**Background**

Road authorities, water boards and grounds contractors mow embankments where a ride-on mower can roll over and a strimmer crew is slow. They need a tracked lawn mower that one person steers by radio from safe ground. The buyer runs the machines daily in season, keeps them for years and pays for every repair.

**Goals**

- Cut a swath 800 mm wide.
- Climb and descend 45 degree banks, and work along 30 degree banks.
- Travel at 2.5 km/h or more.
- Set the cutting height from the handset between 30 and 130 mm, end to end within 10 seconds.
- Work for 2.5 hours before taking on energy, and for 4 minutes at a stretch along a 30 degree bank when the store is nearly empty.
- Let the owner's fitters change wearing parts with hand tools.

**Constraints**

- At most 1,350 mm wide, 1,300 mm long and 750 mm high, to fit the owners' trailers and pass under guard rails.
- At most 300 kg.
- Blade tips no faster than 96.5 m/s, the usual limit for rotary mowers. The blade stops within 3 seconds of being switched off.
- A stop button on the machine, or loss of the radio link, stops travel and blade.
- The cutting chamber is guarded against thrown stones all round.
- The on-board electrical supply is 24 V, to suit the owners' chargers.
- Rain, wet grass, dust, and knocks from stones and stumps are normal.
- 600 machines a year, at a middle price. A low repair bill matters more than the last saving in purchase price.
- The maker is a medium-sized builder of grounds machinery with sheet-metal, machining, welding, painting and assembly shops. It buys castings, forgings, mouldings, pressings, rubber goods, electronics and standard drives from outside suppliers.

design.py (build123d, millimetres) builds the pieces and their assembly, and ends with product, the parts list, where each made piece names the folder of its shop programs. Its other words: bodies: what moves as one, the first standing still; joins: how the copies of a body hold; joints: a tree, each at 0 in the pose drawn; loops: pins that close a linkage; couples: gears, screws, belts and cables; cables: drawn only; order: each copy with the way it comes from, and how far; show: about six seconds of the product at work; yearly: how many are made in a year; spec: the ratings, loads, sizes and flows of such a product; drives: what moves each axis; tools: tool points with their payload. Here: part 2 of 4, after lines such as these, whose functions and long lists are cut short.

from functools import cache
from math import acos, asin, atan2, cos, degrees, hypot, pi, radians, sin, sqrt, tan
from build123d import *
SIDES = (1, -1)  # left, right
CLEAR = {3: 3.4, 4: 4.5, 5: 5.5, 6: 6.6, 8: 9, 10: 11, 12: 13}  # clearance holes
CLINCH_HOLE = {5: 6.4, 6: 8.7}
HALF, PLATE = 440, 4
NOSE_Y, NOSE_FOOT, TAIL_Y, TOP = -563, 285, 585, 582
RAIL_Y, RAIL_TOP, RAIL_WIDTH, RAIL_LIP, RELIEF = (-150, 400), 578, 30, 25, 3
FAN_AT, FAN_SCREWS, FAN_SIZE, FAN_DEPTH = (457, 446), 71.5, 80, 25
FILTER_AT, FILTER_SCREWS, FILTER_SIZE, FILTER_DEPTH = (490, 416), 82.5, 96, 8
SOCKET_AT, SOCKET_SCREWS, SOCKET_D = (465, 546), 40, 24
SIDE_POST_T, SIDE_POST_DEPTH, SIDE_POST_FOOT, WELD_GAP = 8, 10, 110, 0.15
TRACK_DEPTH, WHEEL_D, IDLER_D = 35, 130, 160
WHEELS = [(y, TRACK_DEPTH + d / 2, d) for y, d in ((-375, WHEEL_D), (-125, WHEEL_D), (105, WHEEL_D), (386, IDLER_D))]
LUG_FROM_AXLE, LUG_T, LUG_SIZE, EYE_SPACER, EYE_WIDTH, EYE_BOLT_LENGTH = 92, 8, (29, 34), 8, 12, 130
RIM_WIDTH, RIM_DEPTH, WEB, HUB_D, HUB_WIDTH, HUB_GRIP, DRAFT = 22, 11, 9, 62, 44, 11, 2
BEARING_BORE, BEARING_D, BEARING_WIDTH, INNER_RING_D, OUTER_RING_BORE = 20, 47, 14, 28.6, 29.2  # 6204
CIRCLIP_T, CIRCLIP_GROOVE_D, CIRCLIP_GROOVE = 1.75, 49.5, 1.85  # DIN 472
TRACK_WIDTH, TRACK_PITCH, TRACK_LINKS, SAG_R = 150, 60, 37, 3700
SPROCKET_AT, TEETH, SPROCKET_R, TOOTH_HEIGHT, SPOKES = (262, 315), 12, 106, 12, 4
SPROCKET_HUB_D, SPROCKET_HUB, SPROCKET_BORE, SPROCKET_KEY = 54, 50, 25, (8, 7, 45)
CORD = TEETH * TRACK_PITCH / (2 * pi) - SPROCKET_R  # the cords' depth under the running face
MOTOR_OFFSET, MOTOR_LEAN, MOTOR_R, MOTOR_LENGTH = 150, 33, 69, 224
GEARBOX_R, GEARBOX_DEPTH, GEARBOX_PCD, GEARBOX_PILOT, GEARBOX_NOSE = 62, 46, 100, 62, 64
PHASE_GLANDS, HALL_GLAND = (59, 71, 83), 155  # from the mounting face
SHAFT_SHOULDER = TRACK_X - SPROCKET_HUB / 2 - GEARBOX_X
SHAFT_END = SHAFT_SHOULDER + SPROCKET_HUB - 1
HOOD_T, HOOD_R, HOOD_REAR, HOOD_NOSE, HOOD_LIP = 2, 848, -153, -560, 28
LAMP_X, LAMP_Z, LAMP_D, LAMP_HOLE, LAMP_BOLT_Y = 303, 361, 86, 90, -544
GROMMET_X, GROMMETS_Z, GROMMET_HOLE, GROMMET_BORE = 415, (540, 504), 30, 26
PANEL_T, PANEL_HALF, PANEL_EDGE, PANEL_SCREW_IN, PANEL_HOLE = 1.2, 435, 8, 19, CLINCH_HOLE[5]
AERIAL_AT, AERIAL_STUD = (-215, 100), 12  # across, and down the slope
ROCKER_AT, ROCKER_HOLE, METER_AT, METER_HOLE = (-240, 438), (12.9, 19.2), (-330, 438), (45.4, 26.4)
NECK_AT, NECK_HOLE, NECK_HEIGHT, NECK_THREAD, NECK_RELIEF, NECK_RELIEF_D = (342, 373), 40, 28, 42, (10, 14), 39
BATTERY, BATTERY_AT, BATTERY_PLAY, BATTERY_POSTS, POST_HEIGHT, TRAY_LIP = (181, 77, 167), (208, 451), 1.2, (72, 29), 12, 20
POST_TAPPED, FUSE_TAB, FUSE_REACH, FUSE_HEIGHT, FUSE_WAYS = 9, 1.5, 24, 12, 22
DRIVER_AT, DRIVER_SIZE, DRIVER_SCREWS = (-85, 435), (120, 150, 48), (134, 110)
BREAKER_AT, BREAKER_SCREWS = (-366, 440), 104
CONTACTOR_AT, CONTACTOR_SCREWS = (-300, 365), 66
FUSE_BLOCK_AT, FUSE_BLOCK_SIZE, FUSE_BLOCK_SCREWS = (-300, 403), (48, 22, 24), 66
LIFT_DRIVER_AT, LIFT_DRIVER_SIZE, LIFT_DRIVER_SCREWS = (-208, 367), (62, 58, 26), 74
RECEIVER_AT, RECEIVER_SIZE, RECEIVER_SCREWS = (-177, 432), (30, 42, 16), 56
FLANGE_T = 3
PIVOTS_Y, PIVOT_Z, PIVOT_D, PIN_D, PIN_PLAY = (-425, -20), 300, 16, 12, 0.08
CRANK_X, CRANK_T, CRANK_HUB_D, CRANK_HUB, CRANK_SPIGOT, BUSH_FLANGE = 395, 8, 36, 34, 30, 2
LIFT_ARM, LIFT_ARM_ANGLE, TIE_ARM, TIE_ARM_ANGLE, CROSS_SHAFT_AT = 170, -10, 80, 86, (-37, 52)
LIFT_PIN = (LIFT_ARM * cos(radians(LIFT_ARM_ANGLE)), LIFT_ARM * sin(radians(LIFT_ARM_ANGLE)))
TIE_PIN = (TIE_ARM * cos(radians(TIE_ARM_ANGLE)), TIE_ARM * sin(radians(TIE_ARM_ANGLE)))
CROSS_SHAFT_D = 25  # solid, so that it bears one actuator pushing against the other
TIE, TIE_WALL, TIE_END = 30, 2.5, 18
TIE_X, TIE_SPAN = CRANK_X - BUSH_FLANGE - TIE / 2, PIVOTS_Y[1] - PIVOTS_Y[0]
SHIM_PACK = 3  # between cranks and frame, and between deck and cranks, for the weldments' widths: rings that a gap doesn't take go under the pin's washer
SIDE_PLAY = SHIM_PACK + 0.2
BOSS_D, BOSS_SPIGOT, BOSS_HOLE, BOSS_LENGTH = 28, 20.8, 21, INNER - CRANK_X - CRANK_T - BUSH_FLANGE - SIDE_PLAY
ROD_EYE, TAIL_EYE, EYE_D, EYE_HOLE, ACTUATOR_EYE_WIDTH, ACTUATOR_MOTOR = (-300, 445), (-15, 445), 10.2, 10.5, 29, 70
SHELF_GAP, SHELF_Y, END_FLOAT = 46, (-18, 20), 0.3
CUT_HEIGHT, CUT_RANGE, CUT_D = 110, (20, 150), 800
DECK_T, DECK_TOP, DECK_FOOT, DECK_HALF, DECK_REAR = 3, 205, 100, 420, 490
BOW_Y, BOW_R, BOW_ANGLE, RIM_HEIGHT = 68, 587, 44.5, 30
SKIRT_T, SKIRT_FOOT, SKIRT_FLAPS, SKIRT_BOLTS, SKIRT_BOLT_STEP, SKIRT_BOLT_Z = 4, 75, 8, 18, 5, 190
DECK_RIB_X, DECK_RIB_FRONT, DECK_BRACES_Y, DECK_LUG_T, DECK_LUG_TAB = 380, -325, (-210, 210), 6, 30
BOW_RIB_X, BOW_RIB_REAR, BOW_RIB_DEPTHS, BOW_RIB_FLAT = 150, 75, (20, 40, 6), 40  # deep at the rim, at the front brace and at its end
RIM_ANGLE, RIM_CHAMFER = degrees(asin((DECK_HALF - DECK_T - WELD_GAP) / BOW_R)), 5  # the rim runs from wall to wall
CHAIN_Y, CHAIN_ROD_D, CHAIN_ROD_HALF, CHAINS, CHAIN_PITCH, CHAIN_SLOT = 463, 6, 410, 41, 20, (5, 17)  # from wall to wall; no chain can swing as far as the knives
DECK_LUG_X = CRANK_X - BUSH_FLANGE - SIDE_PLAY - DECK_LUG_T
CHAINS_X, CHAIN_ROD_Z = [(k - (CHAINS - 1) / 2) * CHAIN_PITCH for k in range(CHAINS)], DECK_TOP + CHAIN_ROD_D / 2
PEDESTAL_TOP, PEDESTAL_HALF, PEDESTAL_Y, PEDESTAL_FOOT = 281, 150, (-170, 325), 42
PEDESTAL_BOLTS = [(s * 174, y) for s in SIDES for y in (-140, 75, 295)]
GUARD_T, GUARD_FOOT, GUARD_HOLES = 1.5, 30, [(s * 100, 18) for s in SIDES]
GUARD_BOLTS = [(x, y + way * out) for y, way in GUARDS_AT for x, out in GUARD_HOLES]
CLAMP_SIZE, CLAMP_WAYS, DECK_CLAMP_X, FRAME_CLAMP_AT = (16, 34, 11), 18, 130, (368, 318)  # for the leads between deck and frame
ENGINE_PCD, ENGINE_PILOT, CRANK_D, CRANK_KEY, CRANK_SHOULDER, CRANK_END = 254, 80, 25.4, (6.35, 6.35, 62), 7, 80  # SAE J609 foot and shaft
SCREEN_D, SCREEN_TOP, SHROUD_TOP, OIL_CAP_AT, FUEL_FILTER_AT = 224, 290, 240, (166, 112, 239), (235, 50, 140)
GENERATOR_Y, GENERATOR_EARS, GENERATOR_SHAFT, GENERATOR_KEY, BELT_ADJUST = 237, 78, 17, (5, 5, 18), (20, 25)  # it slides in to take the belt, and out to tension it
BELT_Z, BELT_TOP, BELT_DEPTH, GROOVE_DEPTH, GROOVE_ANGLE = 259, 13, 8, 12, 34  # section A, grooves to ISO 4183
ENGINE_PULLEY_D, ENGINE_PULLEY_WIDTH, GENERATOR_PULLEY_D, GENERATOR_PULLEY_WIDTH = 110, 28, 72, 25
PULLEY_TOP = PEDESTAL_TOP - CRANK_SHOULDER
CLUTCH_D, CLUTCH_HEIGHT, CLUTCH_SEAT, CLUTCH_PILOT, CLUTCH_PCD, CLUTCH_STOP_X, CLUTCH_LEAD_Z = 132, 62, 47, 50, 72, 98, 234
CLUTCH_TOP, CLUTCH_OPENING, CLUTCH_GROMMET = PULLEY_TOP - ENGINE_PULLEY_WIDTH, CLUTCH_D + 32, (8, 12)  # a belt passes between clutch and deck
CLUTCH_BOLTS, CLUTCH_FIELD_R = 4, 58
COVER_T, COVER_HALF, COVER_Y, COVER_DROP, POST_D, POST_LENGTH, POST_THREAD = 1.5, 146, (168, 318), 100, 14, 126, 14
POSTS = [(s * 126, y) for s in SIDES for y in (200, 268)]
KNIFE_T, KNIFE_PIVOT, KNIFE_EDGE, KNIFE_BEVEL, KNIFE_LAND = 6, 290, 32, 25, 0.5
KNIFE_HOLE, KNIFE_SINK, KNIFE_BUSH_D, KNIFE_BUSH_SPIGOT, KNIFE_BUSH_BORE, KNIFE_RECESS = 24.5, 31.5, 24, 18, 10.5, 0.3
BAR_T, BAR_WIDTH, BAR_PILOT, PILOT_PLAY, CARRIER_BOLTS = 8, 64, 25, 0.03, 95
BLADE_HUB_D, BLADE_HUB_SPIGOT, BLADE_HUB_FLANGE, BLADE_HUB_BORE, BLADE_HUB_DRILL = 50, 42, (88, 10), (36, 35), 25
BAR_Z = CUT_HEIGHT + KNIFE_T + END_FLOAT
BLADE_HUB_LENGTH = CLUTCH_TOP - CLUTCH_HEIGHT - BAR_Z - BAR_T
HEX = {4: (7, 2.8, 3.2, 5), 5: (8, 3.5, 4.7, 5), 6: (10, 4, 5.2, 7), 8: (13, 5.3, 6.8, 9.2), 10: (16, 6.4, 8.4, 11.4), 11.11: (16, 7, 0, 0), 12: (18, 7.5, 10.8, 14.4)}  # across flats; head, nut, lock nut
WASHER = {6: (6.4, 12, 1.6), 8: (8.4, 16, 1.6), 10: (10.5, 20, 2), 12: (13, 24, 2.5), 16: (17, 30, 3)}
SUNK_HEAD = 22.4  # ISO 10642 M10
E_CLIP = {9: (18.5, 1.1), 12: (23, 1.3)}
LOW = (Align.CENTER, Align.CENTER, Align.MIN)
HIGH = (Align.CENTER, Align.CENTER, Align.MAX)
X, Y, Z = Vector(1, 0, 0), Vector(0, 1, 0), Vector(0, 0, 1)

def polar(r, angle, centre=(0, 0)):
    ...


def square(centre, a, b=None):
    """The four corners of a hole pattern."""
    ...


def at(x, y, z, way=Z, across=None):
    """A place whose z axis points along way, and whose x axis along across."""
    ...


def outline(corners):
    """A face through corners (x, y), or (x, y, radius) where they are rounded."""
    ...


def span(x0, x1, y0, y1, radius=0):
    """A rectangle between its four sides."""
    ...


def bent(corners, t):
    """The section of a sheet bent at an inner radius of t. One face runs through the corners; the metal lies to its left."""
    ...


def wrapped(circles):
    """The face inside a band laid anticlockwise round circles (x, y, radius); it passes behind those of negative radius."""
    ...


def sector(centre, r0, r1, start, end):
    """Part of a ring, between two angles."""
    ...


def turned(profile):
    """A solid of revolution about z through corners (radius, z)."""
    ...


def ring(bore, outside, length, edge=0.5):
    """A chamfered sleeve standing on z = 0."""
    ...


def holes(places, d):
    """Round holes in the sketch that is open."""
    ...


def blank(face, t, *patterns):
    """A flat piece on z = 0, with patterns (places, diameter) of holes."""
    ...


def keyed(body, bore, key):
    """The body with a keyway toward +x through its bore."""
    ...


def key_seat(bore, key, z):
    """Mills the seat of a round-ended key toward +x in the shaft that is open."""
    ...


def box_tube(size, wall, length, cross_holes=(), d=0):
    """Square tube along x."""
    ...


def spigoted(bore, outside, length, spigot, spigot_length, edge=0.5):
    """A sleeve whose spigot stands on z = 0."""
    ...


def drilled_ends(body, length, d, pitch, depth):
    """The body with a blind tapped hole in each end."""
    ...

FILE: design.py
def sprocket_casting(stock=0):
    """Parted at z = 0, with a tooth on +x."""
    half, tip, window = RIM_WIDTH / 2, SPROCKET_R + TOOTH_HEIGHT, (40, 84)
    with BuildSketch() as teeth:
        Circle(SPROCKET_R)
        with PolarLocations(0, TEETH):
            add(outline([(SPROCKET_R - 4, -11.5), (tip, -6, 3), (tip, 6, 3), (SPROCKET_R - 4, 11.5)]))
    with BuildSketch() as windows:
        Circle(window[1])
        Circle(window[0], mode=Mode.SUBTRACT)
        with PolarLocations(window[1] / 2, SPOKES):
            Rectangle(window[1] + 2, 24, mode=Mode.SUBTRACT)
        fillet(windows.vertices(), 9)
    with BuildPart() as part:
        extrude(teeth.sketch, amount=half, taper=DRAFT)
        add(turned([(0, half + 1), (0, 7), (window[1] + 5, 7, 4), (window[1] + 10, half + 1)]), mode=Mode.SUBTRACT)
        for face in windows.faces():
            extrude(face.moved(Pos(0, 0, half)), amount=half, dir=-Z, taper=DRAFT, mode=Mode.SUBTRACT)
        hub, end = SPROCKET_HUB_D / 2, SPROCKET_HUB / 2 + stock
        add(turned([(0, 6), (hub + 7, 6), (hub + 7, 7), (hub + 0.5, 7, 4), (hub + 0.5 - (end - 7) * tan(radians(DRAFT)), end), (0, end)]))
        mirror(about=Plane.XY)
    return part.part


def make_sprocket():
    r, end = SPROCKET_BORE / 2, SPROCKET_HUB / 2
    with BuildPart() as part:
        add(sprocket_casting())
        add(turned([(0, -end), (r + 0.7, -end), (r, 0.7 - end), (r, end), (0, end)]), mode=Mode.SUBTRACT)
    return keyed(part.part, SPROCKET_BORE, SPROCKET_KEY)


def make_sprocket_washer():
    return blank(Circle(20), PLATE, ([(0, 0)], CLEAR[10]))


def track_path():
    """The line of the cords in (y, z), from the top of the sprocket forward, down and round."""
    drive, front, rear = (*SPROCKET_AT, SPROCKET_R + CORD), (*WHEELS[0][:2], WHEEL_D / 2 + CORD), (*WHEELS[3][:2], IDLER_D / 2 + CORD)
    a, b, gap = SAG_R + drive[2], SAG_R + front[2], hypot(front[0] - drive[0], front[1] - drive[1])
    leave = degrees(atan2(front[1] - drive[1], front[0] - drive[0]) - acos((a * a + gap * gap - b * b) / (2 * a * gap))) % 360
    sag = polar(a, leave, drive)
    land = degrees(atan2(sag[1] - front[1], sag[0] - front[0]))
    climb = degrees(atan2(drive[1] - rear[1], drive[0] - rear[0]) - acos((rear[2] - drive[2]) / hypot(drive[0] - rear[0], drive[1] - rear[1])))
    arc = lambda c, start, end: Edge.make_three_point_arc(*[polar(c[2], k, c) for k in (start, (start + end) / 2, end)])
    line = lambda c, d, angle: Edge.make_line(polar(c[2], angle, c), polar(d[2], angle, d))
    return [arc(drive, 90, leave), arc((*sag, SAG_R), leave + 180, land + 180), arc(front, land, 270), line(front, rear, 270), arc(rear, -90, climb), line(rear, drive, climb), arc(drive, climb, 90)]


def make_track():
    """Its width lies along z. Forked lugs in two staggered rows and the mould's seams outside; guide horns and tooth pockets inside."""
    path, half = track_path(), TRACK_WIDTH / 2
    pitch = sum(edge.length for edge in path) / TRACK_LINKS

    def station(s):
        """On the running face: x across, y along, z outward."""
        for edge in path:
            if s <= edge.length:
                break
            s -= edge.length
        out = edge.tangent_at(s / edge.length).cross(Z)
        return Plane(edge.position_at(s / edge.length) - out * CORD, x_dir=Z, z_dir=out)

    rim = [(half, 1), (half, 11), (half - 22, 20), (13, 20), (12, 17), (1, 17), (0.5, 18)]
    section = outline([(-half + 1, 0), (half - 1, 0), *rim, *[(-u, h) for u, h in rim[::-1]]])
    fork = [(11, -21), (28, -24), (36, -13), (50, -15), (59, -9), (half - 0.5, -9), (half - 0.5, 13), (55, 13), (47, 10), (38, 12), (31, 24), (12, 22), (17, 0)]
    with BuildPart() as lug:
        with BuildSketch(Plane.XY.offset(8)):
            add(outline(fork))
        extrude(amount=TRACK_DEPTH - 8, taper=8)
        with BuildSketch(Plane.XZ):
            Polygon((half - 16, TRACK_DEPTH), (half, 20), (half, TRACK_DEPTH), align=None)
        extrude(amount=TRACK_PITCH, both=True, mode=Mode.SUBTRACT)
    with BuildPart() as horn:
        with BuildSketch(Plane.YZ):
            Polygon((-14, 4), (-6, -16), (6, -16), (14, 4), align=None)
        extrude(amount=5.5, both=True)
    lugs = [lug.part, lug.part.mirror(Plane.YZ)]
    with BuildPart() as part:
        start = station(0)
        sweep(Plane(start.origin, x_dir=Z, z_dir=Z.cross(start.z_dir)) * section, Wire(path))
        links = [(station(k * pitch), station((k + 0.5) * pitch)) for k in range(TRACK_LINKS)]
        add([place * shape for pair in links for place, shape in zip(pair, lugs)] + [bar * Pos(s * 18.5, 0) * horn.part for _, bar in links for s in SIDES])
        with Locations(*[bar * Pos(0, 0, 16.5) for _, bar in links]):
            Box(27, 1.5, 2.4)
        with Locations(*[pocket for pocket, _ in links]):
            Box(RIM_WIDTH + 2, 30, 27, mode=Mode.SUBTRACT)
        split(bisect_by=Plane.XZ, keep=Keep.BOTTOM)
    return part.part


def make_gearmotor():
    """The mounting face is z = 0, the output on z; the motor lies toward +y."""
    cowl, motor = 55, (0, MOTOR_OFFSET)
    with BuildPart() as part:
        with BuildSketch():
            add(wrapped([(0, 0, GEARBOX_R), (*motor, MOTOR_R - 2)]))
        extrude(amount=-GEARBOX_DEPTH)
        fillet(part.edges().group_by(Axis.Z)[0], 8)
        with BuildSketch(Plane.XY.offset(-GEARBOX_DEPTH + 9)):
            with Locations(motor):
                Circle(MOTOR_R - 9)
                with PolarLocations(MOTOR_R - 6, 28, start_angle=180 / 28):
                    Rectangle(10, 4)
        extrude(amount=-(MOTOR_LENGTH - cowl - GEARBOX_DEPTH + 9))
        with Locations((*motor, -MOTOR_LENGTH)):
            add(turned([(0, 0), (MOTOR_R - 10, 0, 8), (MOTOR_R, 22, 20), (MOTOR_R, cowl), (0, cowl)]))
            with Locations(*[polar(r, k * 360 / n) for r, n in ((14, 6), (28, 12), (42, 18)) for k in range(n)]):
                Cylinder(4.5, 5, align=LOW, mode=Mode.SUBTRACT)
        with Locations((*motor, -GEARBOX_DEPTH - 14)), PolarLocations(MOTOR_R - 4, 4, start_angle=45):
            Cylinder(8, 30, align=LOW)
            with Locations((2, 0, -4)):
                add(hexagon(8, 5))
        with Locations(*[at(*polar(MOTOR_R - 1, a, motor), cowl - MOTOR_LENGTH - 9, Vector(*polar(1, a)), Z) for a in range(30, 360, 60)]):
            add(turned([(0, 0), (4.5, 0), (4.5, 2.5), (2.5, 4), (0, 4)]))
        with BuildSketch(Plane.XZ.offset(9 - MOTOR_OFFSET - MOTOR_R)):
            with Locations((0, -HALL_GLAND)):
                Circle(9)
            with Locations((0, -PHASE_GLANDS[1])):
                SlotCenterToCenter(PHASE_GLANDS[2] - PHASE_GLANDS[0], 16, rotation=90)
        extrude(amount=-17)
        add(turned([(0, 0), (GEARBOX_PILOT / 2, 0), (GEARBOX_PILOT / 2, 8), (26, 16), (26, GEARBOX_NOSE), (0, GEARBOX_NOSE)]))
        with Locations((0, 0, -30)):
            Cylinder(16.05, 100, align=LOW, mode=Mode.SUBTRACT)
        with PolarLocations(GEARBOX_PCD / 2, 4, start_angle=45):
            Cylinder(4, 20, align=HIGH, mode=Mode.SUBTRACT)
    return part.part


def make_gearmotor_shaft():
    r = SPROCKET_BORE / 2 - 0.01
    with BuildPart() as part:
        add(turned([(0, -29.9), (16, -29.9), (16, SHAFT_SHOULDER), (r, SHAFT_SHOULDER), (r, SHAFT_END - 1), (r - 1, SHAFT_END), (5, SHAFT_END), (5, SHAFT_END - 25), (0, SHAFT_END - 25)]))
        key_seat(SPROCKET_BORE, SPROCKET_KEY, SHAFT_SHOULDER + SPROCKET_HUB / 2)
    return part.part


def make_key(size):
    """DIN 6885 A; it lies on x = 0, along z."""
    with BuildPart() as part:
        with BuildSketch(Plane.YZ):
            SlotOverall(size[2], size[0], rotation=90)
        extrude(amount=size[1])
    return part.part


def make_eye_bolt():
    """DIN 444; the eye lies about z, the shank along x."""
    with BuildPart() as part:
        Cylinder(10, EYE_WIDTH)
        with Locations(at(0, 0, 0, X)):
            Cylinder(5, EYE_BOLT_LENGTH, align=LOW)
        Hole(5.1)
    return part.part


def make_circlip():
    with BuildPart() as part:
        with BuildSketch():
            Circle(CIRCLIP_GROOVE_D / 2)
            with Locations((1, 0)):
                Circle(21.3, mode=Mode.SUBTRACT)
            add(span(0, 30, -4, 4), mode=Mode.SUBTRACT)
        extrude(amount=CIRCLIP_T)
    return part.part


def make_inner_ring():
    return blank(Circle(INNER_RING_D / 2), BEARING_WIDTH, ([(0, 0)], BEARING_BORE))


def make_outer_ring():
    return blank(Circle(BEARING_D / 2), BEARING_WIDTH, ([(0, 0)], OUTER_RING_BORE))


# Lift

LINK_BUSH_D, PIVOT_BUSH_D, PIVOT_BUSH_LENGTH = 16, 20, 12
BUSH_PRESS = 0.045  # s7 in a reamed H7 hole


def crank(front):
    """A bell crank about its pivot, drawn in (y, z); the front ones have a lobe for the cross shaft."""
    lobe = [(*CROSS_SHAFT_AT, 20)] if front else []
    shape = wrapped([(0, 0, 26), (*LIFT_PIN, 17), (58, 52, -32), (*TIE_PIN, 17), *lobe])
    return blank(shape, CRANK_T, ([(0, 0)], CRANK_SPIGOT + 0.2), ([LIFT_PIN, TIE_PIN], LINK_BUSH_D), *[([c[:2]], CROSS_SHAFT_D + 0.3) for c in lobe])


def make_front_crank():
    return crank(True)


def make_rear_crank():
    return crank(False)


def make_crank_hub():
    return spigoted(PIVOT_BUSH_D, CRANK_HUB_D, CRANK_HUB, CRANK_SPIGOT, CRANK_T)


CROSS_SHAFT_HALF = CRANK_X + CRANK_T - 2


def make_cross_shaft():
    with BuildPart() as part:
        with BuildSketch(Plane.YZ):
            Circle(CROSS_SHAFT_D / 2)
        extrude(amount=CROSS_SHAFT_HALF, both=True)
    return part.part


def make_tie_bar():
    return box_tube(TIE, TIE_WALL, TIE_SPAN + 2 * TIE_END, [s * TIE_SPAN / 2 for s in SIDES], PIN_D)


def make_tie_cheek():
    """A pair of these on the tie bar takes the actuator's rod; the origin is on that bolt."""
    foot = PIVOT_Z + TIE_PIN[1] - ROD_EYE[1]
    return blank(outline([(-27, foot, 3), (27, foot, 3), (12, 15, 10), (-12, 15, 10)]), PLATE, ([(0, 0)], EYE_HOLE))


def make_bush(bore, outside, length):
    """Flanged; the body stands on z = 0, with the flange under it."""
    a, b = bore / 2, (outside + BUSH_PRESS) / 2
    return turned([(a, -BUSH_FLANGE), (b + 3, -BUSH_FLANGE), (b + 3, 0), (b, 0), (b, length - 0.5), (b - 0.5, length), (a, length)])


def make_shim_pack(d):
    """DIN 988."""
    return blank(Circle(d / 2 + 3), SHIM_PACK, ([(0, 0)], d + 0.1))


PIN_HEAD, CLIP_PLAY = 4, 0.2


def pin(d, head, grip, clip):
    """A headed pin with a groove for a DIN 6799 clip; the head bears at z = 0, the shank points to -z."""
    r, groove = (d - PIN_PLAY) / 2, grip + E_CLIP[clip][1] + CLIP_PLAY
    return turned([(0, PIN_HEAD), (head / 2 - 1.5, PIN_HEAD), (head / 2, PIN_HEAD - 1.5), (head / 2, 0), (r, 0), (r, -grip), (clip / 2, -grip), (clip / 2, -groove),
                   (r, -groove), (r, -groove - 2), (r - 1, -groove - 3), (0, -groove - 3)])


PIVOT_GRIP = PLATE + BOSS_LENGTH + SIDE_PLAY + CRANK_HUB + 2 * BUSH_FLANGE + END_FLOAT + WASHER[16][2]
TIE_GRIP = CRANK_T + BUSH_FLANGE + TIE + END_FLOAT + WASHER[12][2]
DECK_GRIP = CRANK_T + BUSH_FLANGE + SIDE_PLAY + DECK_LUG_T + END_FLOAT + WASHER[12][2]


def make_pivot_pin():
    return pin(PIVOT_D, 26, PIVOT_GRIP, 12)


def make_tie_pin():
    return pin(PIN_D, 20, TIE_GRIP, 9)


def make_deck_pin():
    return pin(PIN_D, 20, DECK_GRIP, 9)


ACTUATOR_CASE, ACTUATOR_CASE_END, ACTUATOR_BORE = 48, 102, 25.1


def make_actuator_case():
    """The tail eye lies about z and the screw along x."""
    with BuildPart() as part:
        Cylinder(12, ACTUATOR_EYE_WIDTH)
        Box(30, 20, ACTUATOR_EYE_WIDTH, align=(Align.MIN, Align.CENTER, Align.CENTER))
        with BuildSketch(Plane.YZ.offset(28)):
            RectangleRounded(ACTUATOR_CASE, ACTUATOR_CASE, 4)
        extrude(amount=ACTUATOR_CASE_END - 28)
        Hole(EYE_D / 2, ACTUATOR_EYE_WIDTH)
        with Locations(at(60, 0, 0, X)):
            Cylinder(ACTUATOR_BORE / 2, ACTUATOR_CASE_END, align=LOW, mode=Mode.SUBTRACT)
    return part.part


def make_actuator_tube():
    with BuildPart() as part:
        with Locations(at(ACTUATOR_CASE_END, 0, 0, X)):
            add(ring(ACTUATOR_BORE, 38, 103))
    return part.part


def make_actuator_motor():
    """It stands across the screw, on the worm's case; two screws hold its end cap."""
    with BuildPart() as part:
        add(turned([(0, ACTUATOR_CASE / 2), (20, ACTUATOR_CASE / 2), (20, 34), (26, 34), (26, 117), (27, 117), (27, 126, 1.5), (0, 126)]))
        with Locations((0, 0, 126)):
            Cylinder(7, 1, mode=Mode.SUBTRACT)
            with PolarLocations(19, 2, start_angle=45):
                add(turned([(0, 0), (3.5, 0), (3.5, 1), (2, 2), (0, 2)]))
    return part.part


def make_actuator_rod():
    with BuildPart() as part:
        Cylinder(12, ACTUATOR_EYE_WIDTH)
        with Locations(at(-6, 0, 0, -X)):
            Cylinder(12.5, 159, align=LOW)
        Hole(EYE_D / 2)
    return part.part


# Deck

def make_deck():
    """The top is z = 0; the sides and the rear lip are folded down. Slots take the guard chains and the tabs of the four lugs."""
    flat, rear = DECK_HALF - 2 * DECK_T, DECK_REAR - 2 * DECK_T - RELIEF
    front = BOW_Y - sqrt(BOW_R**2 - flat**2)
    with BuildPart() as part:
        with BuildSketch(Plane.XZ.offset(-rear)):
            add(bent([(DECK_HALF, DECK_FOOT - DECK_TOP), (DECK_HALF, 0), (-DECK_HALF, 0), (-DECK_HALF, DECK_FOOT - DECK_TOP)], DECK_T))
        extrude(amount=rear - front)
        with BuildSketch():
            with Locations((0, BOW_Y)):
                Circle(BOW_R)
            add(span(-flat, flat, -BOW_R, front), mode=Mode.INTERSECT)
        extrude(amount=-DECK_T)
        with BuildSketch(Plane.YZ):
            add(bent([(DECK_REAR, -RIM_HEIGHT), (DECK_REAR, 0), (rear, 0)], DECK_T))
        extrude(amount=flat - RELIEF, both=True)
        for places, d in (([(0, 0)], CLUTCH_OPENING), ([(CLUTCH_STOP_X, 0)], CLEAR[10]), (PEDESTAL_BOLTS, CLEAR[8]), (GUARD_BOLTS, CLINCH_HOLE[6])):
            with Locations(*places):
                Hole(d / 2)
        with BuildSketch():
            with Locations(*[(x, CHAIN_Y) for x in CHAINS_X]):
                SlotOverall(*CHAIN_SLOT[::-1], rotation=90)
            with Locations(*[(s * (DECK_LUG_X + DECK_LUG_T / 2), y + LIFT_PIN[0]) for s in SIDES for y in PIVOTS_Y]):
                Rectangle(DECK_LUG_T + 2 * WELD_GAP, DECK_LUG_TAB + 2 * WELD_GAP)
        extrude(amount=-DECK_T, mode=Mode.SUBTRACT)
    return part.part


SKIRT_ANGLES = [270 + (k - (SKIRT_BOLTS - 1) / 2) * SKIRT_BOLT_STEP for k in range(SKIRT_BOLTS)]


def on_bow(r, angle, z, inward=False):
    """A place on the bowed front that faces out, or in."""
    return at(*polar(r, angle, (0, BOW_Y)), z, Vector(*polar(-1 if inward else 1, angle)), Z)


def bowed_strip(r, t, foot, top, slits=(), half_angle=BOW_ANGLE):
    """A rolled strip for the bow, with the skirt's bolt holes."""
    with BuildPart() as part:
        with BuildSketch(Plane.XY.offset(foot)):
            add(sector((0, BOW_Y), r, r + t, 270 - half_angle, 270 + half_angle))
        extrude(amount=top - foot)
        with Locations(*[on_bow(r, a, SKIRT_BOLT_Z) for a in SKIRT_ANGLES]):
            Hole(CLEAR[6] / 2, 2 * t)
        for angle in slits:
            with Locations(on_bow(r, angle, foot)):
                Box(2 * (DECK_TOP - RIM_HEIGHT - 5 - foot), 3, 4 * t, mode=Mode.SUBTRACT)
    return part.part


def make_deck_rim():
    """Its ends are welded to the deck's side walls; chamfers clear their bends."""
    with BuildPart() as part:
        add(bowed_strip(BOW_R - DECK_T, DECK_T, DECK_TOP - DECK_T - RIM_HEIGHT, DECK_TOP - DECK_T, half_angle=RIM_ANGLE))
        chamfer(part.edges().filter_by(GeomType.LINE).group_by(Axis.Z)[-1], RIM_CHAMFER)
    return part.part

def make_skirt():
    return bowed_strip(BOW_R, SKIRT_T, SKIRT_FOOT, DECK_TOP, [270 + BOW_ANGLE * (2 * k / SKIRT_FLAPS - 1) for k in range(1, SKIRT_FLAPS)])


def make_skirt_strip():
    return bowed_strip(BOW_R + SKIRT_T, DECK_T, DECK_TOP - RIM_HEIGHT, DECK_TOP)


def make_deck_rib():
    """Runs fore and aft under the deck."""
    top, rear = DECK_TOP - DECK_T, CHAIN_Y - 16
    return blank(outline([(DECK_RIB_FRONT, top), (DECK_RIB_FRONT + 20, top - RIM_HEIGHT, 5), (rear, top - RIM_HEIGHT, 3), (rear, top)]), PLATE)


def make_deck_brace():
    half = DECK_RIB_X - PLATE / 2
    return blank(span(-half, half, -RIM_HEIGHT, 0), PLATE)


def make_bow_rib():
    """Carries the bow back to the pedestal; its slot straddles the front brace."""
    top, brace, slot = DECK_TOP - DECK_T, DECK_BRACES_Y[0], PLATE / 2 + WELD_GAP
    front = BOW_Y - sqrt((BOW_R - DECK_T) ** 2 - (BOW_RIB_X + DECK_T / 2) ** 2) + WELD_GAP
    nose, belly, tail = [top - depth for depth in BOW_RIB_DEPTHS]
    floor = top - RIM_HEIGHT - WELD_GAP
    return blank(outline([(front, top), (front, nose), (brace - BOW_RIB_FLAT / 2, belly), (brace + BOW_RIB_FLAT / 2, belly), (BOW_RIB_REAR, tail, 3), (BOW_RIB_REAR, top),
                          (brace + slot, top, 2), (brace + slot, floor), (brace - slot, floor), (brace - slot, top, 2)]), DECK_T)


def make_deck_lug():
    """A tab places it in the deck."""
    foot, tab = DECK_TOP - PIVOT_Z - LIFT_PIN[1], DECK_LUG_TAB / 2
    return blank(outline([(-34, foot), (-tab, foot), (-tab, foot - DECK_T), (tab, foot - DECK_T), (tab, foot), (34, foot), (34, foot + 5), (11, 16, 13), (-11, 16, 13), (-34, foot + 5)]),
                 DECK_LUG_T, ([(0, 0)], PIN_D))


def make_chain_rod():
    with BuildPart() as part:
        Cylinder(CHAIN_ROD_D / 2, 2 * CHAIN_ROD_HALF)
    return part.part


def make_guard_chain():
    """Four links of 4 x 26 chain; the origin is on the rod that runs along x."""
    wire, inside, width = 4, 26, 7.2
    with BuildSketch(Plane.YZ) as loop:
        SlotOverall(inside + wire, width + wire, rotation=90)
    path = loop.sketch.face().outer_wire()
    with BuildPart() as link:
        with BuildSketch(Plane(path @ 0, z_dir=path % 0)):
            Circle(wire / 2)
        sweep(path=path)
    with BuildPart() as part:
        for k in range(4):
            with Locations(Pos(0, 0, CHAIN_ROD_D / 2 - inside / 2 - k * (inside + 0.4)) * Rot(0, 0, 90 * k)):
                add(link.part)
    return part.part


ENGINE_BOLTS = [polar(ENGINE_PCD / 2, 45 + 90 * k) for k in range(4)]
GENERATOR_BOLTS = [(s * GENERATOR_EARS, GENERATOR_Y) for s in SIDES]
DECK_CLAMPS = [(s * DECK_CLAMP_X, GENERATOR_Y) for s in SIDES]


def make_pedestal():
    """A hat section that carries engine and generator, and guards their belt; its top is z = 0."""
    low, toe = DECK_TOP - PEDESTAL_TOP + PLATE, PEDESTAL_HALF + PEDESTAL_FOOT
    with BuildPart() as part:
        with BuildSketch(Plane.XZ.offset(-PEDESTAL_Y[1])):
            add(bent([(toe, low), (PEDESTAL_HALF, low), (PEDESTAL_HALF, 0), (-PEDESTAL_HALF, 0), (-PEDESTAL_HALF, low), (-toe, low)], PLATE))
        extrude(amount=PEDESTAL_Y[1] - PEDESTAL_Y[0])
        for places, d in (([(0, 0)], ENGINE_PILOT + 0.3), (ENGINE_BOLTS, CLEAR[10]), (PEDESTAL_BOLTS, CLEAR[8]), (POSTS, CLEAR[6]), (DECK_CLAMPS, 5)):
            with Locations(*places):
                Hole(d / 2)
        with Locations(at(-PEDESTAL_HALF, 0, CLUTCH_LEAD_Z - PEDESTAL_TOP, -X)):
            Hole(CLUTCH_GROMMET[1] / 2, PLATE)
        with BuildSketch():
            for places, width in ((GENERATOR_BOLTS, CLEAR[8]), ([(0, GENERATOR_Y)], 44.5)):
                with Locations(*[(x, y + (BELT_ADJUST[1] - BELT_ADJUST[0]) / 2) for x, y in places]):
                    SlotCenterToCenter(sum(BELT_ADJUST) + 4, width, rotation=90)
        extrude(amount=-PLATE, mode=Mode.SUBTRACT)
    return part.part


def make_belt_guard():
    """One closes each end of the pedestal, and comes off from above for a change of belt."""
    with BuildPart() as part:
        with BuildSketch(Plane.YZ):
            add(bent([(0, PEDESTAL_TOP - DECK_TOP), (0, 0), (GUARD_FOOT, 0)], GUARD_T))
        extrude(amount=PEDESTAL_HALF, both=True)
        with Locations(*[(x, y, GUARD_T) for x, y in GUARD_HOLES]):
            Hole(CLEAR[6] / 2, GUARD_T)
    return part.part


def make_cover_post():
    r = POST_D / 2
    return drilled_ends(turned([(0, 0), (r - 0.5, 0), (r, 0.5), (r, POST_LENGTH - 0.5), (r - 0.5, POST_LENGTH), (0, POST_LENGTH)]), POST_LENGTH, 6, 1, POST_THREAD)


def make_generator_cover():
    """Its top is z = 0."""
    with BuildPart() as part:
        with BuildSketch(Plane.XZ.offset(-COVER_Y[1])):
            add(bent([(COVER_HALF, -COVER_DROP), (COVER_HALF, 0), (-COVER_HALF, 0), (-COVER_HALF, -COVER_DROP)], COVER_T))
        extrude(amount=COVER_Y[1] - COVER_Y[0])
        with Locations(*POSTS):
            Hole(CLEAR[6] / 2)
        with BuildSketch(Plane.YZ):
            with Locations((sum(COVER_Y) / 2, -COVER_DROP / 2)), GridLocations(16, 0, 8, 1):
                SlotOverall(64, 7, rotation=90)
        extrude(amount=COVER_HALF, both=True, mode=Mode.SUBTRACT)
    return part.part


def flank(depth):
    """Half the groove's width at that depth."""
    return BELT_TOP / 2 - depth * tan(radians(GROOVE_ANGLE / 2))


def pulley(d, width, bore, key):
    """Its hub bears on the shaft's shoulder at z = 0."""
    r, a, z = d / 2, bore / 2, BELT_Z - PULLEY_TOP
    groove = [(r, z + flank(0)), (r - GROOVE_DEPTH, z + flank(GROOVE_DEPTH)), (r - GROOVE_DEPTH, z - flank(GROOVE_DEPTH)), (r, z - flank(0))]
    return keyed(turned([(a + 0.5, 0), (a + 10.5, 0), (a + 11, -0.5), (a + 11, z + 10), (r, z + 10), *groove, (r, 0.5 - width), (r - 0.5, -width), (a + 0.5, -width), (a, 0.5 - width), (a, -0.5)]), bore, key)


def make_engine_pulley():
    return pulley(ENGINE_PULLEY_D, ENGINE_PULLEY_WIDTH, CRANK_D, CRANK_KEY)


def make_generator_pulley():
    return pulley(GENERATOR_PULLEY_D, GENERATOR_PULLEY_WIDTH, GENERATOR_SHAFT, GENERATOR_KEY)


def make_belt():
    r = ENGINE_PULLEY_D / 2
    path = wrapped([(0, 0, r), (0, GENERATOR_Y, GENERATOR_PULLEY_D / 2)]).face().outer_wire()
    with BuildPart() as part:
        out = (path % 0).cross(Z)
        out *= 1 if out.dot(path @ 0 - path.center(CenterOf.BOUNDING_BOX)) > 0 else -1
        with BuildSketch(Plane(path @ 0, x_dir=out, z_dir=path % 0)):
            Polygon((0, -flank(0)), (0, flank(0)), (-BELT_DEPTH, flank(BELT_DEPTH)), (-BELT_DEPTH, -flank(BELT_DEPTH)), align=None)
        sweep(path=path)
    return part.part


HUB_HOLES = [polar(CLUTCH_PCD / 2, 45 + 360 * k / CLUTCH_BOLTS) for k in range(CLUTCH_BOLTS)]


def make_clutch_field():
    """The coil and the brake. Its fork stands over a bolt in the deck, which takes the braking torque; z = 0 is the top of the rotor's hub."""
    with BuildPart() as part:
        add(turned([(21, -1), (CLUTCH_FIELD_R, -1, 2), (CLUTCH_FIELD_R, -24), (21, -24), (21, -18.05), (26.05, -18.05), (26.05, -5.95), (21, -5.95)]))
        with BuildSketch(Plane.XY.offset(-1)):
            add(span(40, CLUTCH_STOP_X + 12, -18, 18, 4))
            with Locations((CLUTCH_STOP_X + 8, 0)):
                SlotCenterToCenter(20, 10.6, mode=Mode.SUBTRACT)
        extrude(amount=-4)
    return part.part


def make_clutch_rotor():
    """The keyed rotor with the field's bearing, and the armature with the output flange; drawn engaged, as one piece."""
    a, r, flange, foot, pilot, well = CRANK_D / 2, CLUTCH_D / 2, BLADE_HUB_FLANGE[0] / 2, -CLUTCH_HEIGHT, (CLUTCH_PILOT - PILOT_PLAY) / 2, BLADE_HUB_BORE[0] / 2
    with BuildPart() as part:
        add(turned([(a + 0.5, 0), (20, 0), (20, -6), (26, -6), (26, -18), (20, -18), (20, -25), (r, -25), (r, -36), (r - 4, -36), (r - 4, -38), (r, -38), (r, -46), (flange, -46), (flange, foot), (pilot, foot),
                    (pilot, foot - 3.5), (pilot - 0.5, foot - 4), (well, foot - 4), (well, -CLUTCH_SEAT), (a, -CLUTCH_SEAT), (a, -0.5)]))
        with Locations(*[(x, y, foot) for x, y in HUB_HOLES]):
            Cylinder(4, 15, align=LOW, mode=Mode.SUBTRACT)
    return keyed(part.part, CRANK_D, CRANK_KEY)


def blade_hub_blank():
    """Its recess centres it on the clutch; its pilot passes through the carrier and centres the bar."""
    a, b, c, top = (BAR_PILOT - PILOT_PLAY) / 2, BLADE_HUB_D / 2, BLADE_HUB_SPIGOT / 2, BLADE_HUB_LENGTH
    (flange, thick), (bore, deep), seat, drill = BLADE_HUB_FLANGE, BLADE_HUB_BORE, CLUTCH_PILOT / 2, BLADE_HUB_DRILL / 2
    return turned([(0, 0.5 - BAR_T), (a - 1, 0.5 - BAR_T), (a, 1.5 - BAR_T), (a, 0), (c - 0.5, 0), (c, 0.5), (c, BAR_T), (b, BAR_T), (b, top - thick), (flange / 2, top - thick), (flange / 2, top - 0.5),
                   (flange / 2 - 0.5, top), (seat + 0.5, top), (seat, top - 0.5), (seat, top - 4.5), (bore / 2, top - 4.5), (bore / 2, top - deep), (drill, top - deep), (0, top - deep - drill * tan(radians(20)))])


def make_blade_hub():
    with BuildPart() as part:
        add(blade_hub_blank())
        with Locations(*[(x, y, BLADE_HUB_LENGTH) for x, y in HUB_HOLES]):
            Hole(CLEAR[8] / 2, BLADE_HUB_FLANGE[1])
    return part.part


CARRIER_HOLES = [(s * CARRIER_BOLTS, 0) for s in SIDES]
KNIFE_HOLES = [(s * KNIFE_PIVOT, 0) for s in SIDES]


def make_blade_carrier():
    shape = wrapped([(-CARRIER_BOLTS, 0, 24), (0, 0, 40), (CARRIER_BOLTS, 0, 24), (0, 0, 40)])
    return blank(shape, BAR_T, ([(0, 0)], BLADE_HUB_SPIGOT + 0.2), (CARRIER_HOLES, CLEAR[12]))


def make_blade_bar():
    """S-shaped: each arm sweeps back and comes forward again to its knife. It is balanced on its pilot bore, with the knives fitted, to 20 g cm."""
    w = BAR_WIDTH / 2
    arm = [(160, -w, 90), (225, 24 - w, 30), (KNIFE_PIVOT + 22, -w - 8, 22), (KNIFE_PIVOT + 36, w - 20, 22), (225, 24 + w, 90), (150, w, 60)]
    return blank(outline(arm + [(-x, -y, r) for x, y, r in arm]), BAR_T, ([(0, 0)], BAR_PILOT), (CARRIER_HOLES, CLEAR[12]), (KNIFE_HOLES, KNIFE_BUSH_SPIGOT))


KNIFE_TIP = sqrt((CUT_D / 2) ** 2 - KNIFE_EDGE**2) - KNIFE_PIVOT


def knife_blank():
    shape = outline([(-26, -26, 25), (28, -26, 15), (42, -KNIFE_EDGE), (KNIFE_TIP, -KNIFE_EDGE), (KNIFE_TIP, 6, 4), (0, 26, 20), (-26, 26, 22)])
    return blank(shape, KNIFE_T, ([(0, 0)], KNIFE_HOLE))


def make_knife():
    """It swings about z and cuts toward -y; its pivot is sunk in its underside, so that nothing runs below the edge."""
    run = (KNIFE_T - KNIFE_LAND) / tan(radians(KNIFE_BEVEL))
    with BuildPart() as part:
        add(knife_blank())
        with Locations(at(0, 0, 0, -Z)):
            CounterSinkHole(KNIFE_HOLE / 2, KNIFE_SINK / 2, counter_sink_angle=90)
        with BuildSketch(Plane.YZ):
            Polygon((-KNIFE_EDGE, KNIFE_LAND), (run - KNIFE_EDGE, KNIFE_T), (-KNIFE_EDGE, KNIFE_T), align=None)
        extrude(amount=KNIFE_TIP, both=True, mode=Mode.SUBTRACT)
    return part.part


def make_knife_bush():
    """From its face up: the cone that carries the knife, the journal, and the spigot that fits the bar and takes the knife's pull off the screw."""
    a, b, c, head = KNIFE_BUSH_BORE / 2, (KNIFE_BUSH_SPIGOT - PILOT_PLAY) / 2, KNIFE_BUSH_D / 2, KNIFE_SINK / 2 - KNIFE_RECESS - 0.55
    shoulder = BAR_Z - CUT_HEIGHT - KNIFE_RECESS
    top = shoulder + BAR_T - 0.5
    return turned([(SUNK_HEAD / 2, 0), (head, 0), (head, 0.4), (c, 0.4 + head - c), (c, shoulder), (b, shoulder), (b, top - 0.5), (b - 0.5, top), (a, top), (a, SUNK_HEAD / 2 - a)])


# Engine and generator, each from its mounting face

CASE_TOP = 160


def make_engine():
    """Sump, crankcase, finned cylinder, head and starter."""
    with BuildPart() as part:
        with BuildSketch():
            RectangleRounded(250, 260, 50)
        extrude(amount=CASE_TOP)
        Cylinder(ENGINE_PILOT / 2, PLATE, align=HIGH)
        with Locations(at(0, -120, 100, -Y)):
            Cylinder(52, 140, align=LOW)
            with Locations(*[(0, 0, z) for z in range(20, 130, 12)]):
                Box(136, 116, 4)
        with BuildSketch(Plane.XZ.offset(255)):
            with Locations((0, 100)):
                RectangleRounded(112, 100, 24)
        extrude(amount=38, taper=8)
        with Locations((-152, -40, 45)):
            Cylinder(32, CASE_TOP - 45, align=LOW)
        with Locations(at(-60, -225, 100, -X), at(60, -200, 120, X)):
            Cylinder(16, 45, align=LOW)
        with Locations(at(120, 60, 18, X)):
            Cylinder(9, 28, align=LOW)
        with Locations((0, 0, -PLATE)):
            Cylinder(17.55, 60, align=LOW, mode=Mode.SUBTRACT)
        with Locations(*ENGINE_BOLTS):
            Cylinder(5, 26, align=LOW, mode=Mode.SUBTRACT)
    return part.part


def make_starter_solenoid():
    """It sits on the starter's side."""
    with BuildPart() as part:
        with Locations((-152, -2, 75)):
            Cylinder(17, 55, align=LOW)
        add(make_engine(), mode=Mode.SUBTRACT)
    return part.part


def make_engine_shroud():
    """Blower housing, with the dipstick tube and the fuel pump."""
    with BuildPart() as part:
        with BuildSketch(Plane.XY.offset(CASE_TOP)):
            add(outline([(-150, 142, 75), (-150, -75, 90), (-88, -275, 45), (88, -275, 45), (150, -75, 90), (150, 142, 75)]))
        extrude(amount=SHROUD_TOP - CASE_TOP)
        fillet(part.edges().group_by(Axis.Z)[-1], 30)
        add(turned([(0, SHROUD_TOP - 5), (126, SHROUD_TOP - 5), (124, SHROUD_TOP + 14, 3), (118, SHROUD_TOP + 14), (116, SHROUD_TOP + 22), (0, SHROUD_TOP + 22)]))
        with Locations((0, 0, SHROUD_TOP + 14)), PolarLocations(SCREEN_D / 2 + 8, 4, start_angle=30):
            Cylinder(7, 16, align=HIGH)
            add(hexagon(7, 3))
        with Locations((*OIL_CAP_AT[:2], 60)):
            Cylinder(12, OIL_CAP_AT[2] - 76, align=LOW)
        with Locations(at(125, 70, 72, Vector(1, 1, 0), Z)):
            Cylinder(10, 58, align=LOW)
        with Locations((145, 95, CASE_TOP + 10)):
            Box(40, 24, 8)
        with Locations(at(145, 10, 192, X)):
            Cylinder(27, 32, align=LOW)
            Cylinder(9, 44, align=LOW)
            with Locations((0, 0, 32)), PolarLocations(21, 4, start_angle=15):
                Cylinder(3.5, 2.5, align=LOW)
        start, end = Vector(183, 10, 192), Vector(FUEL_FILTER_AT)
        with Locations(Plane(start, z_dir=end - start)):
            Cylinder(6, (end - start).length, align=LOW)
        add(make_engine(), mode=Mode.SUBTRACT)
    return part.part


def make_fan_screen():
    r, foot = SCREEN_D / 2, SHROUD_TOP + 22
    with BuildPart() as part:
        with BuildSketch(Plane.XY.offset(SCREEN_TOP)):
            for k in range(9):
                Circle(r - 10 * k)
                Circle(r - 10 * k - 4, mode=Mode.SUBTRACT)
            Circle(22)
            with PolarLocations(r / 2 + 8, 14):
                Rectangle(r - 20, 4)
        extrude(amount=-4)
        add(turned([(r - 4, foot), (r, foot), (r, SCREEN_TOP - 4), (r - 4, SCREEN_TOP - 4)]))
        with Locations((0, 0, foot + 8), (0, 0, foot + 18)), PolarLocations(r, 56):
            Box(12, 7, 7, mode=Mode.SUBTRACT)
    return part.part


def make_oil_cap():
    with BuildPart() as part:
        Cylinder(24, 16, align=HIGH)
        chamfer(part.edges().group_by(Axis.Z)[-1], 2)
        with PolarLocations(26, 14):
            Cylinder(4, 16, align=HIGH, mode=Mode.SUBTRACT)
    return part.part


def make_fuel_filter():
    return turned([(0, 0), (14, 0, 3), (16, 8), (16, 12), (13, 13), (13, 26, 3), (4, 26), (4, 38), (0, 38)])


def make_muffler():
    """Its outlet is turned up and outward into the open bay, behind the hood at every height of cut."""
    with BuildPart() as part:
        with Locations((-160, -205, 95)):
            Box(110, 150, 120)
        fillet(part.edges(), 18)
        with BuildLine() as way:
            FilletPolyline((-185, -140, 105), (-185, -103, 105), (-202, -86, 147), radius=24)
        with BuildSketch(Plane(way.line @ 0, z_dir=way.line % 0)):
            Circle(13)
            Circle(11.5, mode=Mode.SUBTRACT)
        sweep(path=way.line)
    return part.part


def make_air_filter():
    with BuildPart() as part:
        with BuildSketch(Plane.XY.offset(90)):
            add(span(105, 205, -280, -135, 25))
        extrude(amount=CASE_TOP - 90)
        with BuildSketch(Plane.XY.offset(CASE_TOP)):
            add(span(137, 205, -280, -135, 25))
        extrude(amount=55, taper=4)
        with Locations((171, -240, CASE_TOP + 55), (171, -175, CASE_TOP + 55)):
            Cylinder(12, 10, align=LOW)
    return part.part


CRANK_KEY_Z = -CRANK_SHOULDER - 5 - CRANK_KEY[2] / 2


def make_crankshaft():
    r = CRANK_D / 2 - 0.015
    with BuildPart() as part:
        add(turned([(0, 55.9), (17.5, 55.9), (17.5, -CRANK_SHOULDER), (r, -CRANK_SHOULDER), (r, 1 - CRANK_END), (r - 1, -CRANK_END), (5.555, -CRANK_END), (5.555, 28 - CRANK_END), (0, 28 - CRANK_END)]))
        key_seat(CRANK_D, CRANK_KEY, CRANK_KEY_Z)
    return part.part


GENERATOR_EAR_T, GENERATOR_HEIGHT = 10, 112


def make_generator():
    with BuildPart() as part:
        with BuildSketch():
            add(wrapped([(-GENERATOR_EARS, 0, 12), (0, 0, 50), (GENERATOR_EARS, 0, 12), (0, 0, 50)]))
            holes([(s * GENERATOR_EARS, 0) for s in SIDES], CLEAR[8])
        extrude(amount=GENERATOR_EAR_T)
        add(turned([(0, -PLATE), (22, -PLATE), (22, 1), (52, 1), (62, 14), (62, 85, 6), (50, GENERATOR_HEIGHT, 6), (0, GENERATOR_HEIGHT)]))
        with Locations((0, 0, 55)), PolarLocations(62, 20):
            Box(8, 7, 44, mode=Mode.SUBTRACT)
        with Locations((0, 0, -PLATE)):
            Cylinder(12.55, 50, align=LOW, mode=Mode.SUBTRACT)
    return part.part


def make_terminal_block():
    """The generator's two insulated studs."""
    with BuildPart() as part:
        with Locations((50, 0, 96)):
            Box(16, 44, 16)
        with Locations(*[at(58, s * 14, 96, X) for s in SIDES]):
            Cylinder(5, 12, align=LOW)
        add(make_generator(), mode=Mode.SUBTRACT)
    return part.part


GENERATOR_SEAT_END = -CRANK_SHOULDER - GENERATOR_PULLEY_WIDTH + 1
GENERATOR_KEY_Z = -CRANK_SHOULDER - GENERATOR_PULLEY_WIDTH / 2


def make_generator_shaft():
    r, end = GENERATOR_SHAFT / 2 - 0.01, GENERATOR_SEAT_END
    with BuildPart() as part:
        add(turned([(0, 45.9), (12.5, 45.9), (12.5, -CRANK_SHOULDER), (r, -CRANK_SHOULDER), (r, end), (6, end), (6, end - 19), (0, end - 19)]))
        key_seat(GENERATOR_SHAFT, GENERATOR_KEY, GENERATOR_KEY_Z)
    return part.part


# Lamps, cap and electrics; z points away from what carries each

LAMP_FRONT, LAMP_FOOT = 7, LAMP_Z - NOSE_FOOT - HOOD_T


def make_lamp_housing():
    r, bolt = LAMP_D / 2, HOOD_NOSE - LAMP_BOLT_Y
    with BuildPart() as part:
        add(turned([(0, -45), (24, -45, 5), (r, -20, 10), (r, LAMP_FRONT), (r - 3, LAMP_FRONT), (r - 3, -10), (0, -10)]))
        with Locations(at(0, -LAMP_FOOT, bolt, Y)):
            Box(24, 16, 12, align=LOW)
            with Locations((0, 2, 0)):
                Box(24, 6, LAMP_FOOT - r + 8, align=LOW)
            Cylinder(3, 13, align=LOW, mode=Mode.SUBTRACT)
    return part.part


def make_lamp_reflector():
    with BuildPart() as part:
        with Locations((0, 0, -10)):
            Cylinder(LAMP_D / 2 - 3, 9 + LAMP_FRONT, align=LOW)
        with Locations((0, 0), *[polar(26, 45 * k) for k in range(8)]):
            add(turned([(0, -4), (3, -4), (9.5, LAMP_FRONT - 1), (0, LAMP_FRONT - 1)]), mode=Mode.SUBTRACT)
    return part.part


def make_lamp_lens():
    r = LAMP_D / 2
    return turned([(0, LAMP_FRONT), (r, LAMP_FRONT), (r, LAMP_FRONT + 5, 4), (r / 2, LAMP_FRONT + 8, 100), (0, LAMP_FRONT + 8)])


CAP_TOP = 16


def make_fuel_cap():
    """It seats on the neck's rim at z = 0."""
    r = NECK_THREAD / 2
    with BuildPart() as part:
        add(turned([(0, 0), (r, 0), (r, -12), (28, -12), (28, -4), (37, -4), (37, 8, 4), (20, CAP_TOP - 3), (12, CAP_TOP - 3), (12, CAP_TOP), (0, CAP_TOP)]))
        with PolarLocations(39, 12):
            Cylinder(4, 30, mode=Mode.SUBTRACT)
    return part.part


def make_fuel_key():
    """It stands in the lock; the spare key hangs beside it on the same ring."""
    bow = [(4, 8), (13, 14, 6), (13, 42, 10), (-13, 42, 10), (-13, 14, 6), (-4, 8)]
    with BuildPart() as part:
        for place, blade in ((Pos(), 0), (Pos(-33, 0, -5) * Rot(0, 20, 0), 2)):
            with BuildSketch(Plane(place * Plane.XZ.location)):
                add(outline([(-4, blade), (4, blade), *bow]))
            extrude(amount=3, both=True)
        with Locations((-11, 0, 31)):
            Torus(11, 1, rotation=(0, -20, 0))
    return part.part


def make_battery():
    length, width, height = BATTERY
    with BuildPart() as part:
        with BuildSketch():
            RectangleRounded(length, width, 4)
        extrude(amount=height)
        chamfer(part.edges().group_by(Axis.Z)[0], 1.5)
        with Locations(*[(s * BATTERY_POSTS[0], BATTERY_POSTS[1], height) for s in SIDES]):
            Cylinder(6, POST_HEIGHT, align=LOW)
            with Locations((0, 0, POST_HEIGHT)):
                Hole(2.5, POST_TAPPED)
    return part.part


def make_battery_fuse():
    """Its tab is bolted to the plus post; a lead leaves the top of each of its two fuses."""
    with BuildPart() as part:
        with BuildSketch():
            add(span(-7, 7, -7, FUSE_REACH + 10, 3))
            holes([(0, 0)], CLEAR[5])
        extrude(amount=FUSE_TAB)
        with Locations((0, FUSE_REACH, 0)):
            Box(2 * FUSE_WAYS, 26, FUSE_HEIGHT, align=LOW)
    return part.part


def flanged(size, screws):
    """A case on a foot with screw holes."""
    with BuildPart() as part:
        with BuildSketch():
            RectangleRounded(max(size[0], 2 * max(abs(x) for x, _ in screws) + 12), max(size[1], 2 * max(abs(y) for _, y in screws) + 12), 3)
            holes(screws, CLEAR[4])
        extrude(amount=FLANGE_T)
        Box(*size, align=LOW)
    return part.part


def make_travel_driver():
    width, height, depth = DRIVER_SIZE
    with BuildPart() as part:
        add(flanged(DRIVER_SIZE, square((0, 0), *DRIVER_SCREWS)))
        with BuildSketch(Plane.XY.offset(depth)):
            for r in (30, 22, 14):
                Circle(r)
                Circle(r - 5, mode=Mode.SUBTRACT)
        extrude(amount=-3, mode=Mode.SUBTRACT)
        with Locations(*[(x, s * (height / 2 + 6), 20) for x in (-32, 32) for s in SIDES]):
            Box(44, 12, 20)
    return part.part


def make_breaker():
    with BuildPart() as part:
        add(flanged((27, 82, 50), [(0, s * BREAKER_SCREWS / 2) for s in SIDES]))
        with Locations((0, 0, 50)):
            Box(27, 45, 18, align=LOW)
            Box(14, 10, 30, align=LOW)
    return part.part


def make_contactor():
    with BuildPart() as part:
        add(flanged((48, 44, 45), [(s * CONTACTOR_SCREWS / 2, 0) for s in SIDES]))
        with Locations(*[(s * 13, 0, 45) for s in SIDES]):
            Cylinder(5, 12, align=LOW)
    return part.part


def make_fuse_block():
    with BuildPart() as part:
        add(flanged(FUSE_BLOCK_SIZE, [(s * FUSE_BLOCK_SCREWS / 2, 0) for s in SIDES]))
        with Locations(*[(s * 6, 0, FUSE_BLOCK_SIZE[2]) for s in SIDES]):
            Box(5, 19, 6, align=LOW)
    return part.part


def make_lift_driver():
    with BuildPart() as part:
        add(flanged(LIFT_DRIVER_SIZE, [(s * LIFT_DRIVER_SCREWS / 2, 0) for s in SIDES]))
        with Locations((0, 0, LIFT_DRIVER_SIZE[2])), GridLocations(7, 0, 8, 1):
            Box(4, 22, 8, align=HIGH, mode=Mode.SUBTRACT)
    return part.part


def make_receiver():
    return flanged(RECEIVER_SIZE, [(0, s * RECEIVER_SCREWS / 2) for s in SIDES])


AERIAL_THREAD = 12


def make_aerial():
    """A low plastic dome on a sealed stud."""
    return turned([(0, -AERIAL_THREAD), (AERIAL_STUD / 2, -AERIAL_THREAD), (AERIAL_STUD / 2, 0), (23, 0), (22, 14, 6), (0, 14)])


def make_aerial_nut():
    return blank(RegularPolygon(8.5, 6, major_radius=False), 4, ([(0, 0)], AERIAL_STUD))


def make_box_fan():
    with BuildPart() as part:
        with BuildSketch():
            RectangleRounded(FAN_SIZE, FAN_SIZE, 4)
            holes([(0, 0)], 76)
            holes(square((0, 0), FAN_SCREWS), CLEAR[4])
        extrude(amount=FAN_DEPTH)
        with Locations((0, 0, 3)):
            Cylinder(16, FAN_DEPTH - 3, align=LOW)
        with Locations((0, 0, FAN_DEPTH)), PolarLocations(27, 4):
            Box(25, 4, 2, align=HIGH)
        with Locations((0, 0, 12)), PolarLocations(25, 7):
            Box(22, 18, 1.5, rotation=(40, 0, 0))
    return part.part


def make_air_inlet():
    with BuildPart() as part:
        with BuildSketch():
            RectangleRounded(FILTER_SIZE, FILTER_SIZE, 6)
            holes(square((0, 0), FILTER_SCREWS), CLEAR[4])
            with GridLocations(5, 0, 15, 1):
                Rectangle(2.5, 72, mode=Mode.SUBTRACT)
        extrude(amount=FILTER_DEPTH)
    return part.part


def make_charging_socket():
    with BuildPart() as part:
        with BuildSketch():
            add(wrapped([(-SOCKET_SCREWS / 2, 0, 7), (0, 0, 16), (SOCKET_SCREWS / 2, 0, 7), (0, 0, 16)]))
            holes([(s * SOCKET_SCREWS / 2, 0) for s in SIDES], CLEAR[4])
        extrude(amount=FLANGE_T)
        with BuildSketch():
            RectangleRounded(28, 28, 5)
        extrude(amount=13)
        with Locations(at(0, 15, 10, X)):
            Cylinder(3.5, 26)
        Cylinder(SOCKET_D / 2, 24, align=HIGH)
    return part.part


def make_stop_button():
    return turned([(0, -42), (9.5, -42), (9.5, -14), (11, -14), (11, 0), (15, 0), (15, 6), (9, 6), (9, 14), (20, 14), (20, 24, 6), (0, 27)])


def make_push_button():
    return turned([(0, -36), (9.5, -36), (9.5, -14), (11, -14), (11, 0), (14.5, 0), (14.5, 7, 1.5), (11, 7), (11, 9), (0, 9)])


def make_button_nut():
    return blank(RegularPolygon(13.5, 6, major_radius=False), 4, ([(0, 0)], 22))


def make_rocker_switch():
    with BuildPart() as part:
        Box(19, 12.7, 11, align=HIGH)
        Box(7.8, 4.8, 17.1, align=HIGH)
        Box(21, 15, 2, align=LOW)
        with BuildSketch(Plane.XZ):
            Polygon((-8.3, 2), (8.3, 2), (8.3, 5.1), (-8.3, 3.1), align=None)
        extrude(amount=5, both=True)
    return part.part


def make_meter():
    """A barb on each end catches behind the panel."""
    half = METER_HOLE[0] / 2 - 0.2
    with BuildPart() as part:
        Box(48, 29, 2.5, align=LOW)
        Box(2 * half, METER_HOLE[1] - 0.4, 20, align=HIGH)
        with BuildSketch(Plane.XZ):
            Polygon((-half, -8), (half, -8), (half + 0.7, -PANEL_T - 0.05), (-half - 0.7, -PANEL_T - 0.05), align=None)
        extrude(amount=5, both=True)
        with Locations(*[(s * (half - 2.2), 0, -1) for s in SIDES]):
            Box(2, METER_HOLE[1], 20, align=HIGH, mode=Mode.SUBTRACT)
    return part.part


CLIP_Y = 317


def make_cable_clip():
    """It grips the rail's lip, and carries a motor lead under it; drawn in (x, z) from that lead."""
    lip, edge = HALF - RAIL_WIDTH - GROMMET_X, RAIL_TOP - RAIL_LIP - GROMMETS_Z[0] - 4
    with BuildPart() as part:
        with BuildSketch():
            Circle(6.2)
            add(span(lip - 1.5, lip + PLATE + 1.5, 3, edge + 10))
            add(span(lip, lip + PLATE, edge, edge + 10), mode=Mode.SUBTRACT)
            Circle(4.7, mode=Mode.SUBTRACT)
        extrude(amount=6, both=True)
    return part.part


SADDLE_HEIGHT = 8


def make_cable_saddle():
    """It sticks to z = 0, and ties a lead that runs along x."""
    with BuildPart() as part:
        with BuildSketch():
            RectangleRounded(25, 16, 2)
        extrude(amount=2)
        with BuildSketch(Plane.YZ):
            add(span(-3, 3, 1, SADDLE_HEIGHT))
            with Locations((0, SADDLE_HEIGHT)):
                Circle(4.5)
                Circle(3.3, mode=Mode.SUBTRACT)
        extrude(amount=2.5, both=True)
    return part.part


HOSE_D = 10


def make_hose_clip():
    with BuildPart() as part:
        Cylinder(HOSE_D / 2 + 0.8, 6)
        with Locations(*[(s * 3, HOSE_D / 2 + 2, 0) for s in SIDES]):
            Box(0.8, 6, 6)
        Hole(HOSE_D / 2)
    return part.part


def make_lead_clamp():
    """Grips two 8 mm leads that run along x."""
    with BuildPart() as part:
        Box(*CLAMP_SIZE, align=LOW)
        chamfer(part.edges().filter_by(Axis.X).group_by(Axis.Z)[-1], 2)
        Hole(CLEAR[5] / 2)
        with Locations(*[at(0, s * CLAMP_WAYS / 2, CLAMP_SIZE[2] / 2, X) for s in SIDES]):
            Hole(4)
    return part.part


def make_grommet(bore, hole, t):
    a, b = bore / 2, hole / 2
    return turned([(a, -2), (b + 2, -2), (b + 2, 0), (b, 0), (b, t), (b + 0.8, t), (b, t + 2), (a, t + 2)])


# Fasteners

def hexagon(flats, height):
    corner, edge = flats / sqrt(3), 0.062 * flats
    with BuildPart() as part:
        with BuildSketch():
            RegularPolygon(corner, 6)
        extrude(amount=height)
        add(turned([(0, 0), (flats / 2 - 0.01, 0), (corner + 0.05, edge), (corner + 0.05, height - edge), (flats / 2 - 0.01, height), (0, height)]), mode=Mode.INTERSECT)
    return part.part


@cache
def make_bolt(d, length):
    with BuildPart() as part:
        add(hexagon(*HEX[d][:2]))
        add(turned([(0, 0), (d / 2, 0), (d / 2, 0.6 - length), (d / 2 - 0.6, -length), (0, -length)]))
    return part.part


@cache
def make_nut(d, locking=False):
    flats, _, height, collar = HEX[d]
    with BuildPart() as part:
        add(hexagon(flats, height))
        if locking:
            with Locations((0, 0, height)):
                Cone(0.47 * flats, 0.4 * flats, collar - height, align=LOW)
        Hole(d / 2)
    return part.part


def make_heavy_washer(bore, outside, t):
    return blank(Circle(outside / 2), t, ([(0, 0)], bore))


@cache
def make_washer(d):
    return make_heavy_washer(*WASHER[d])
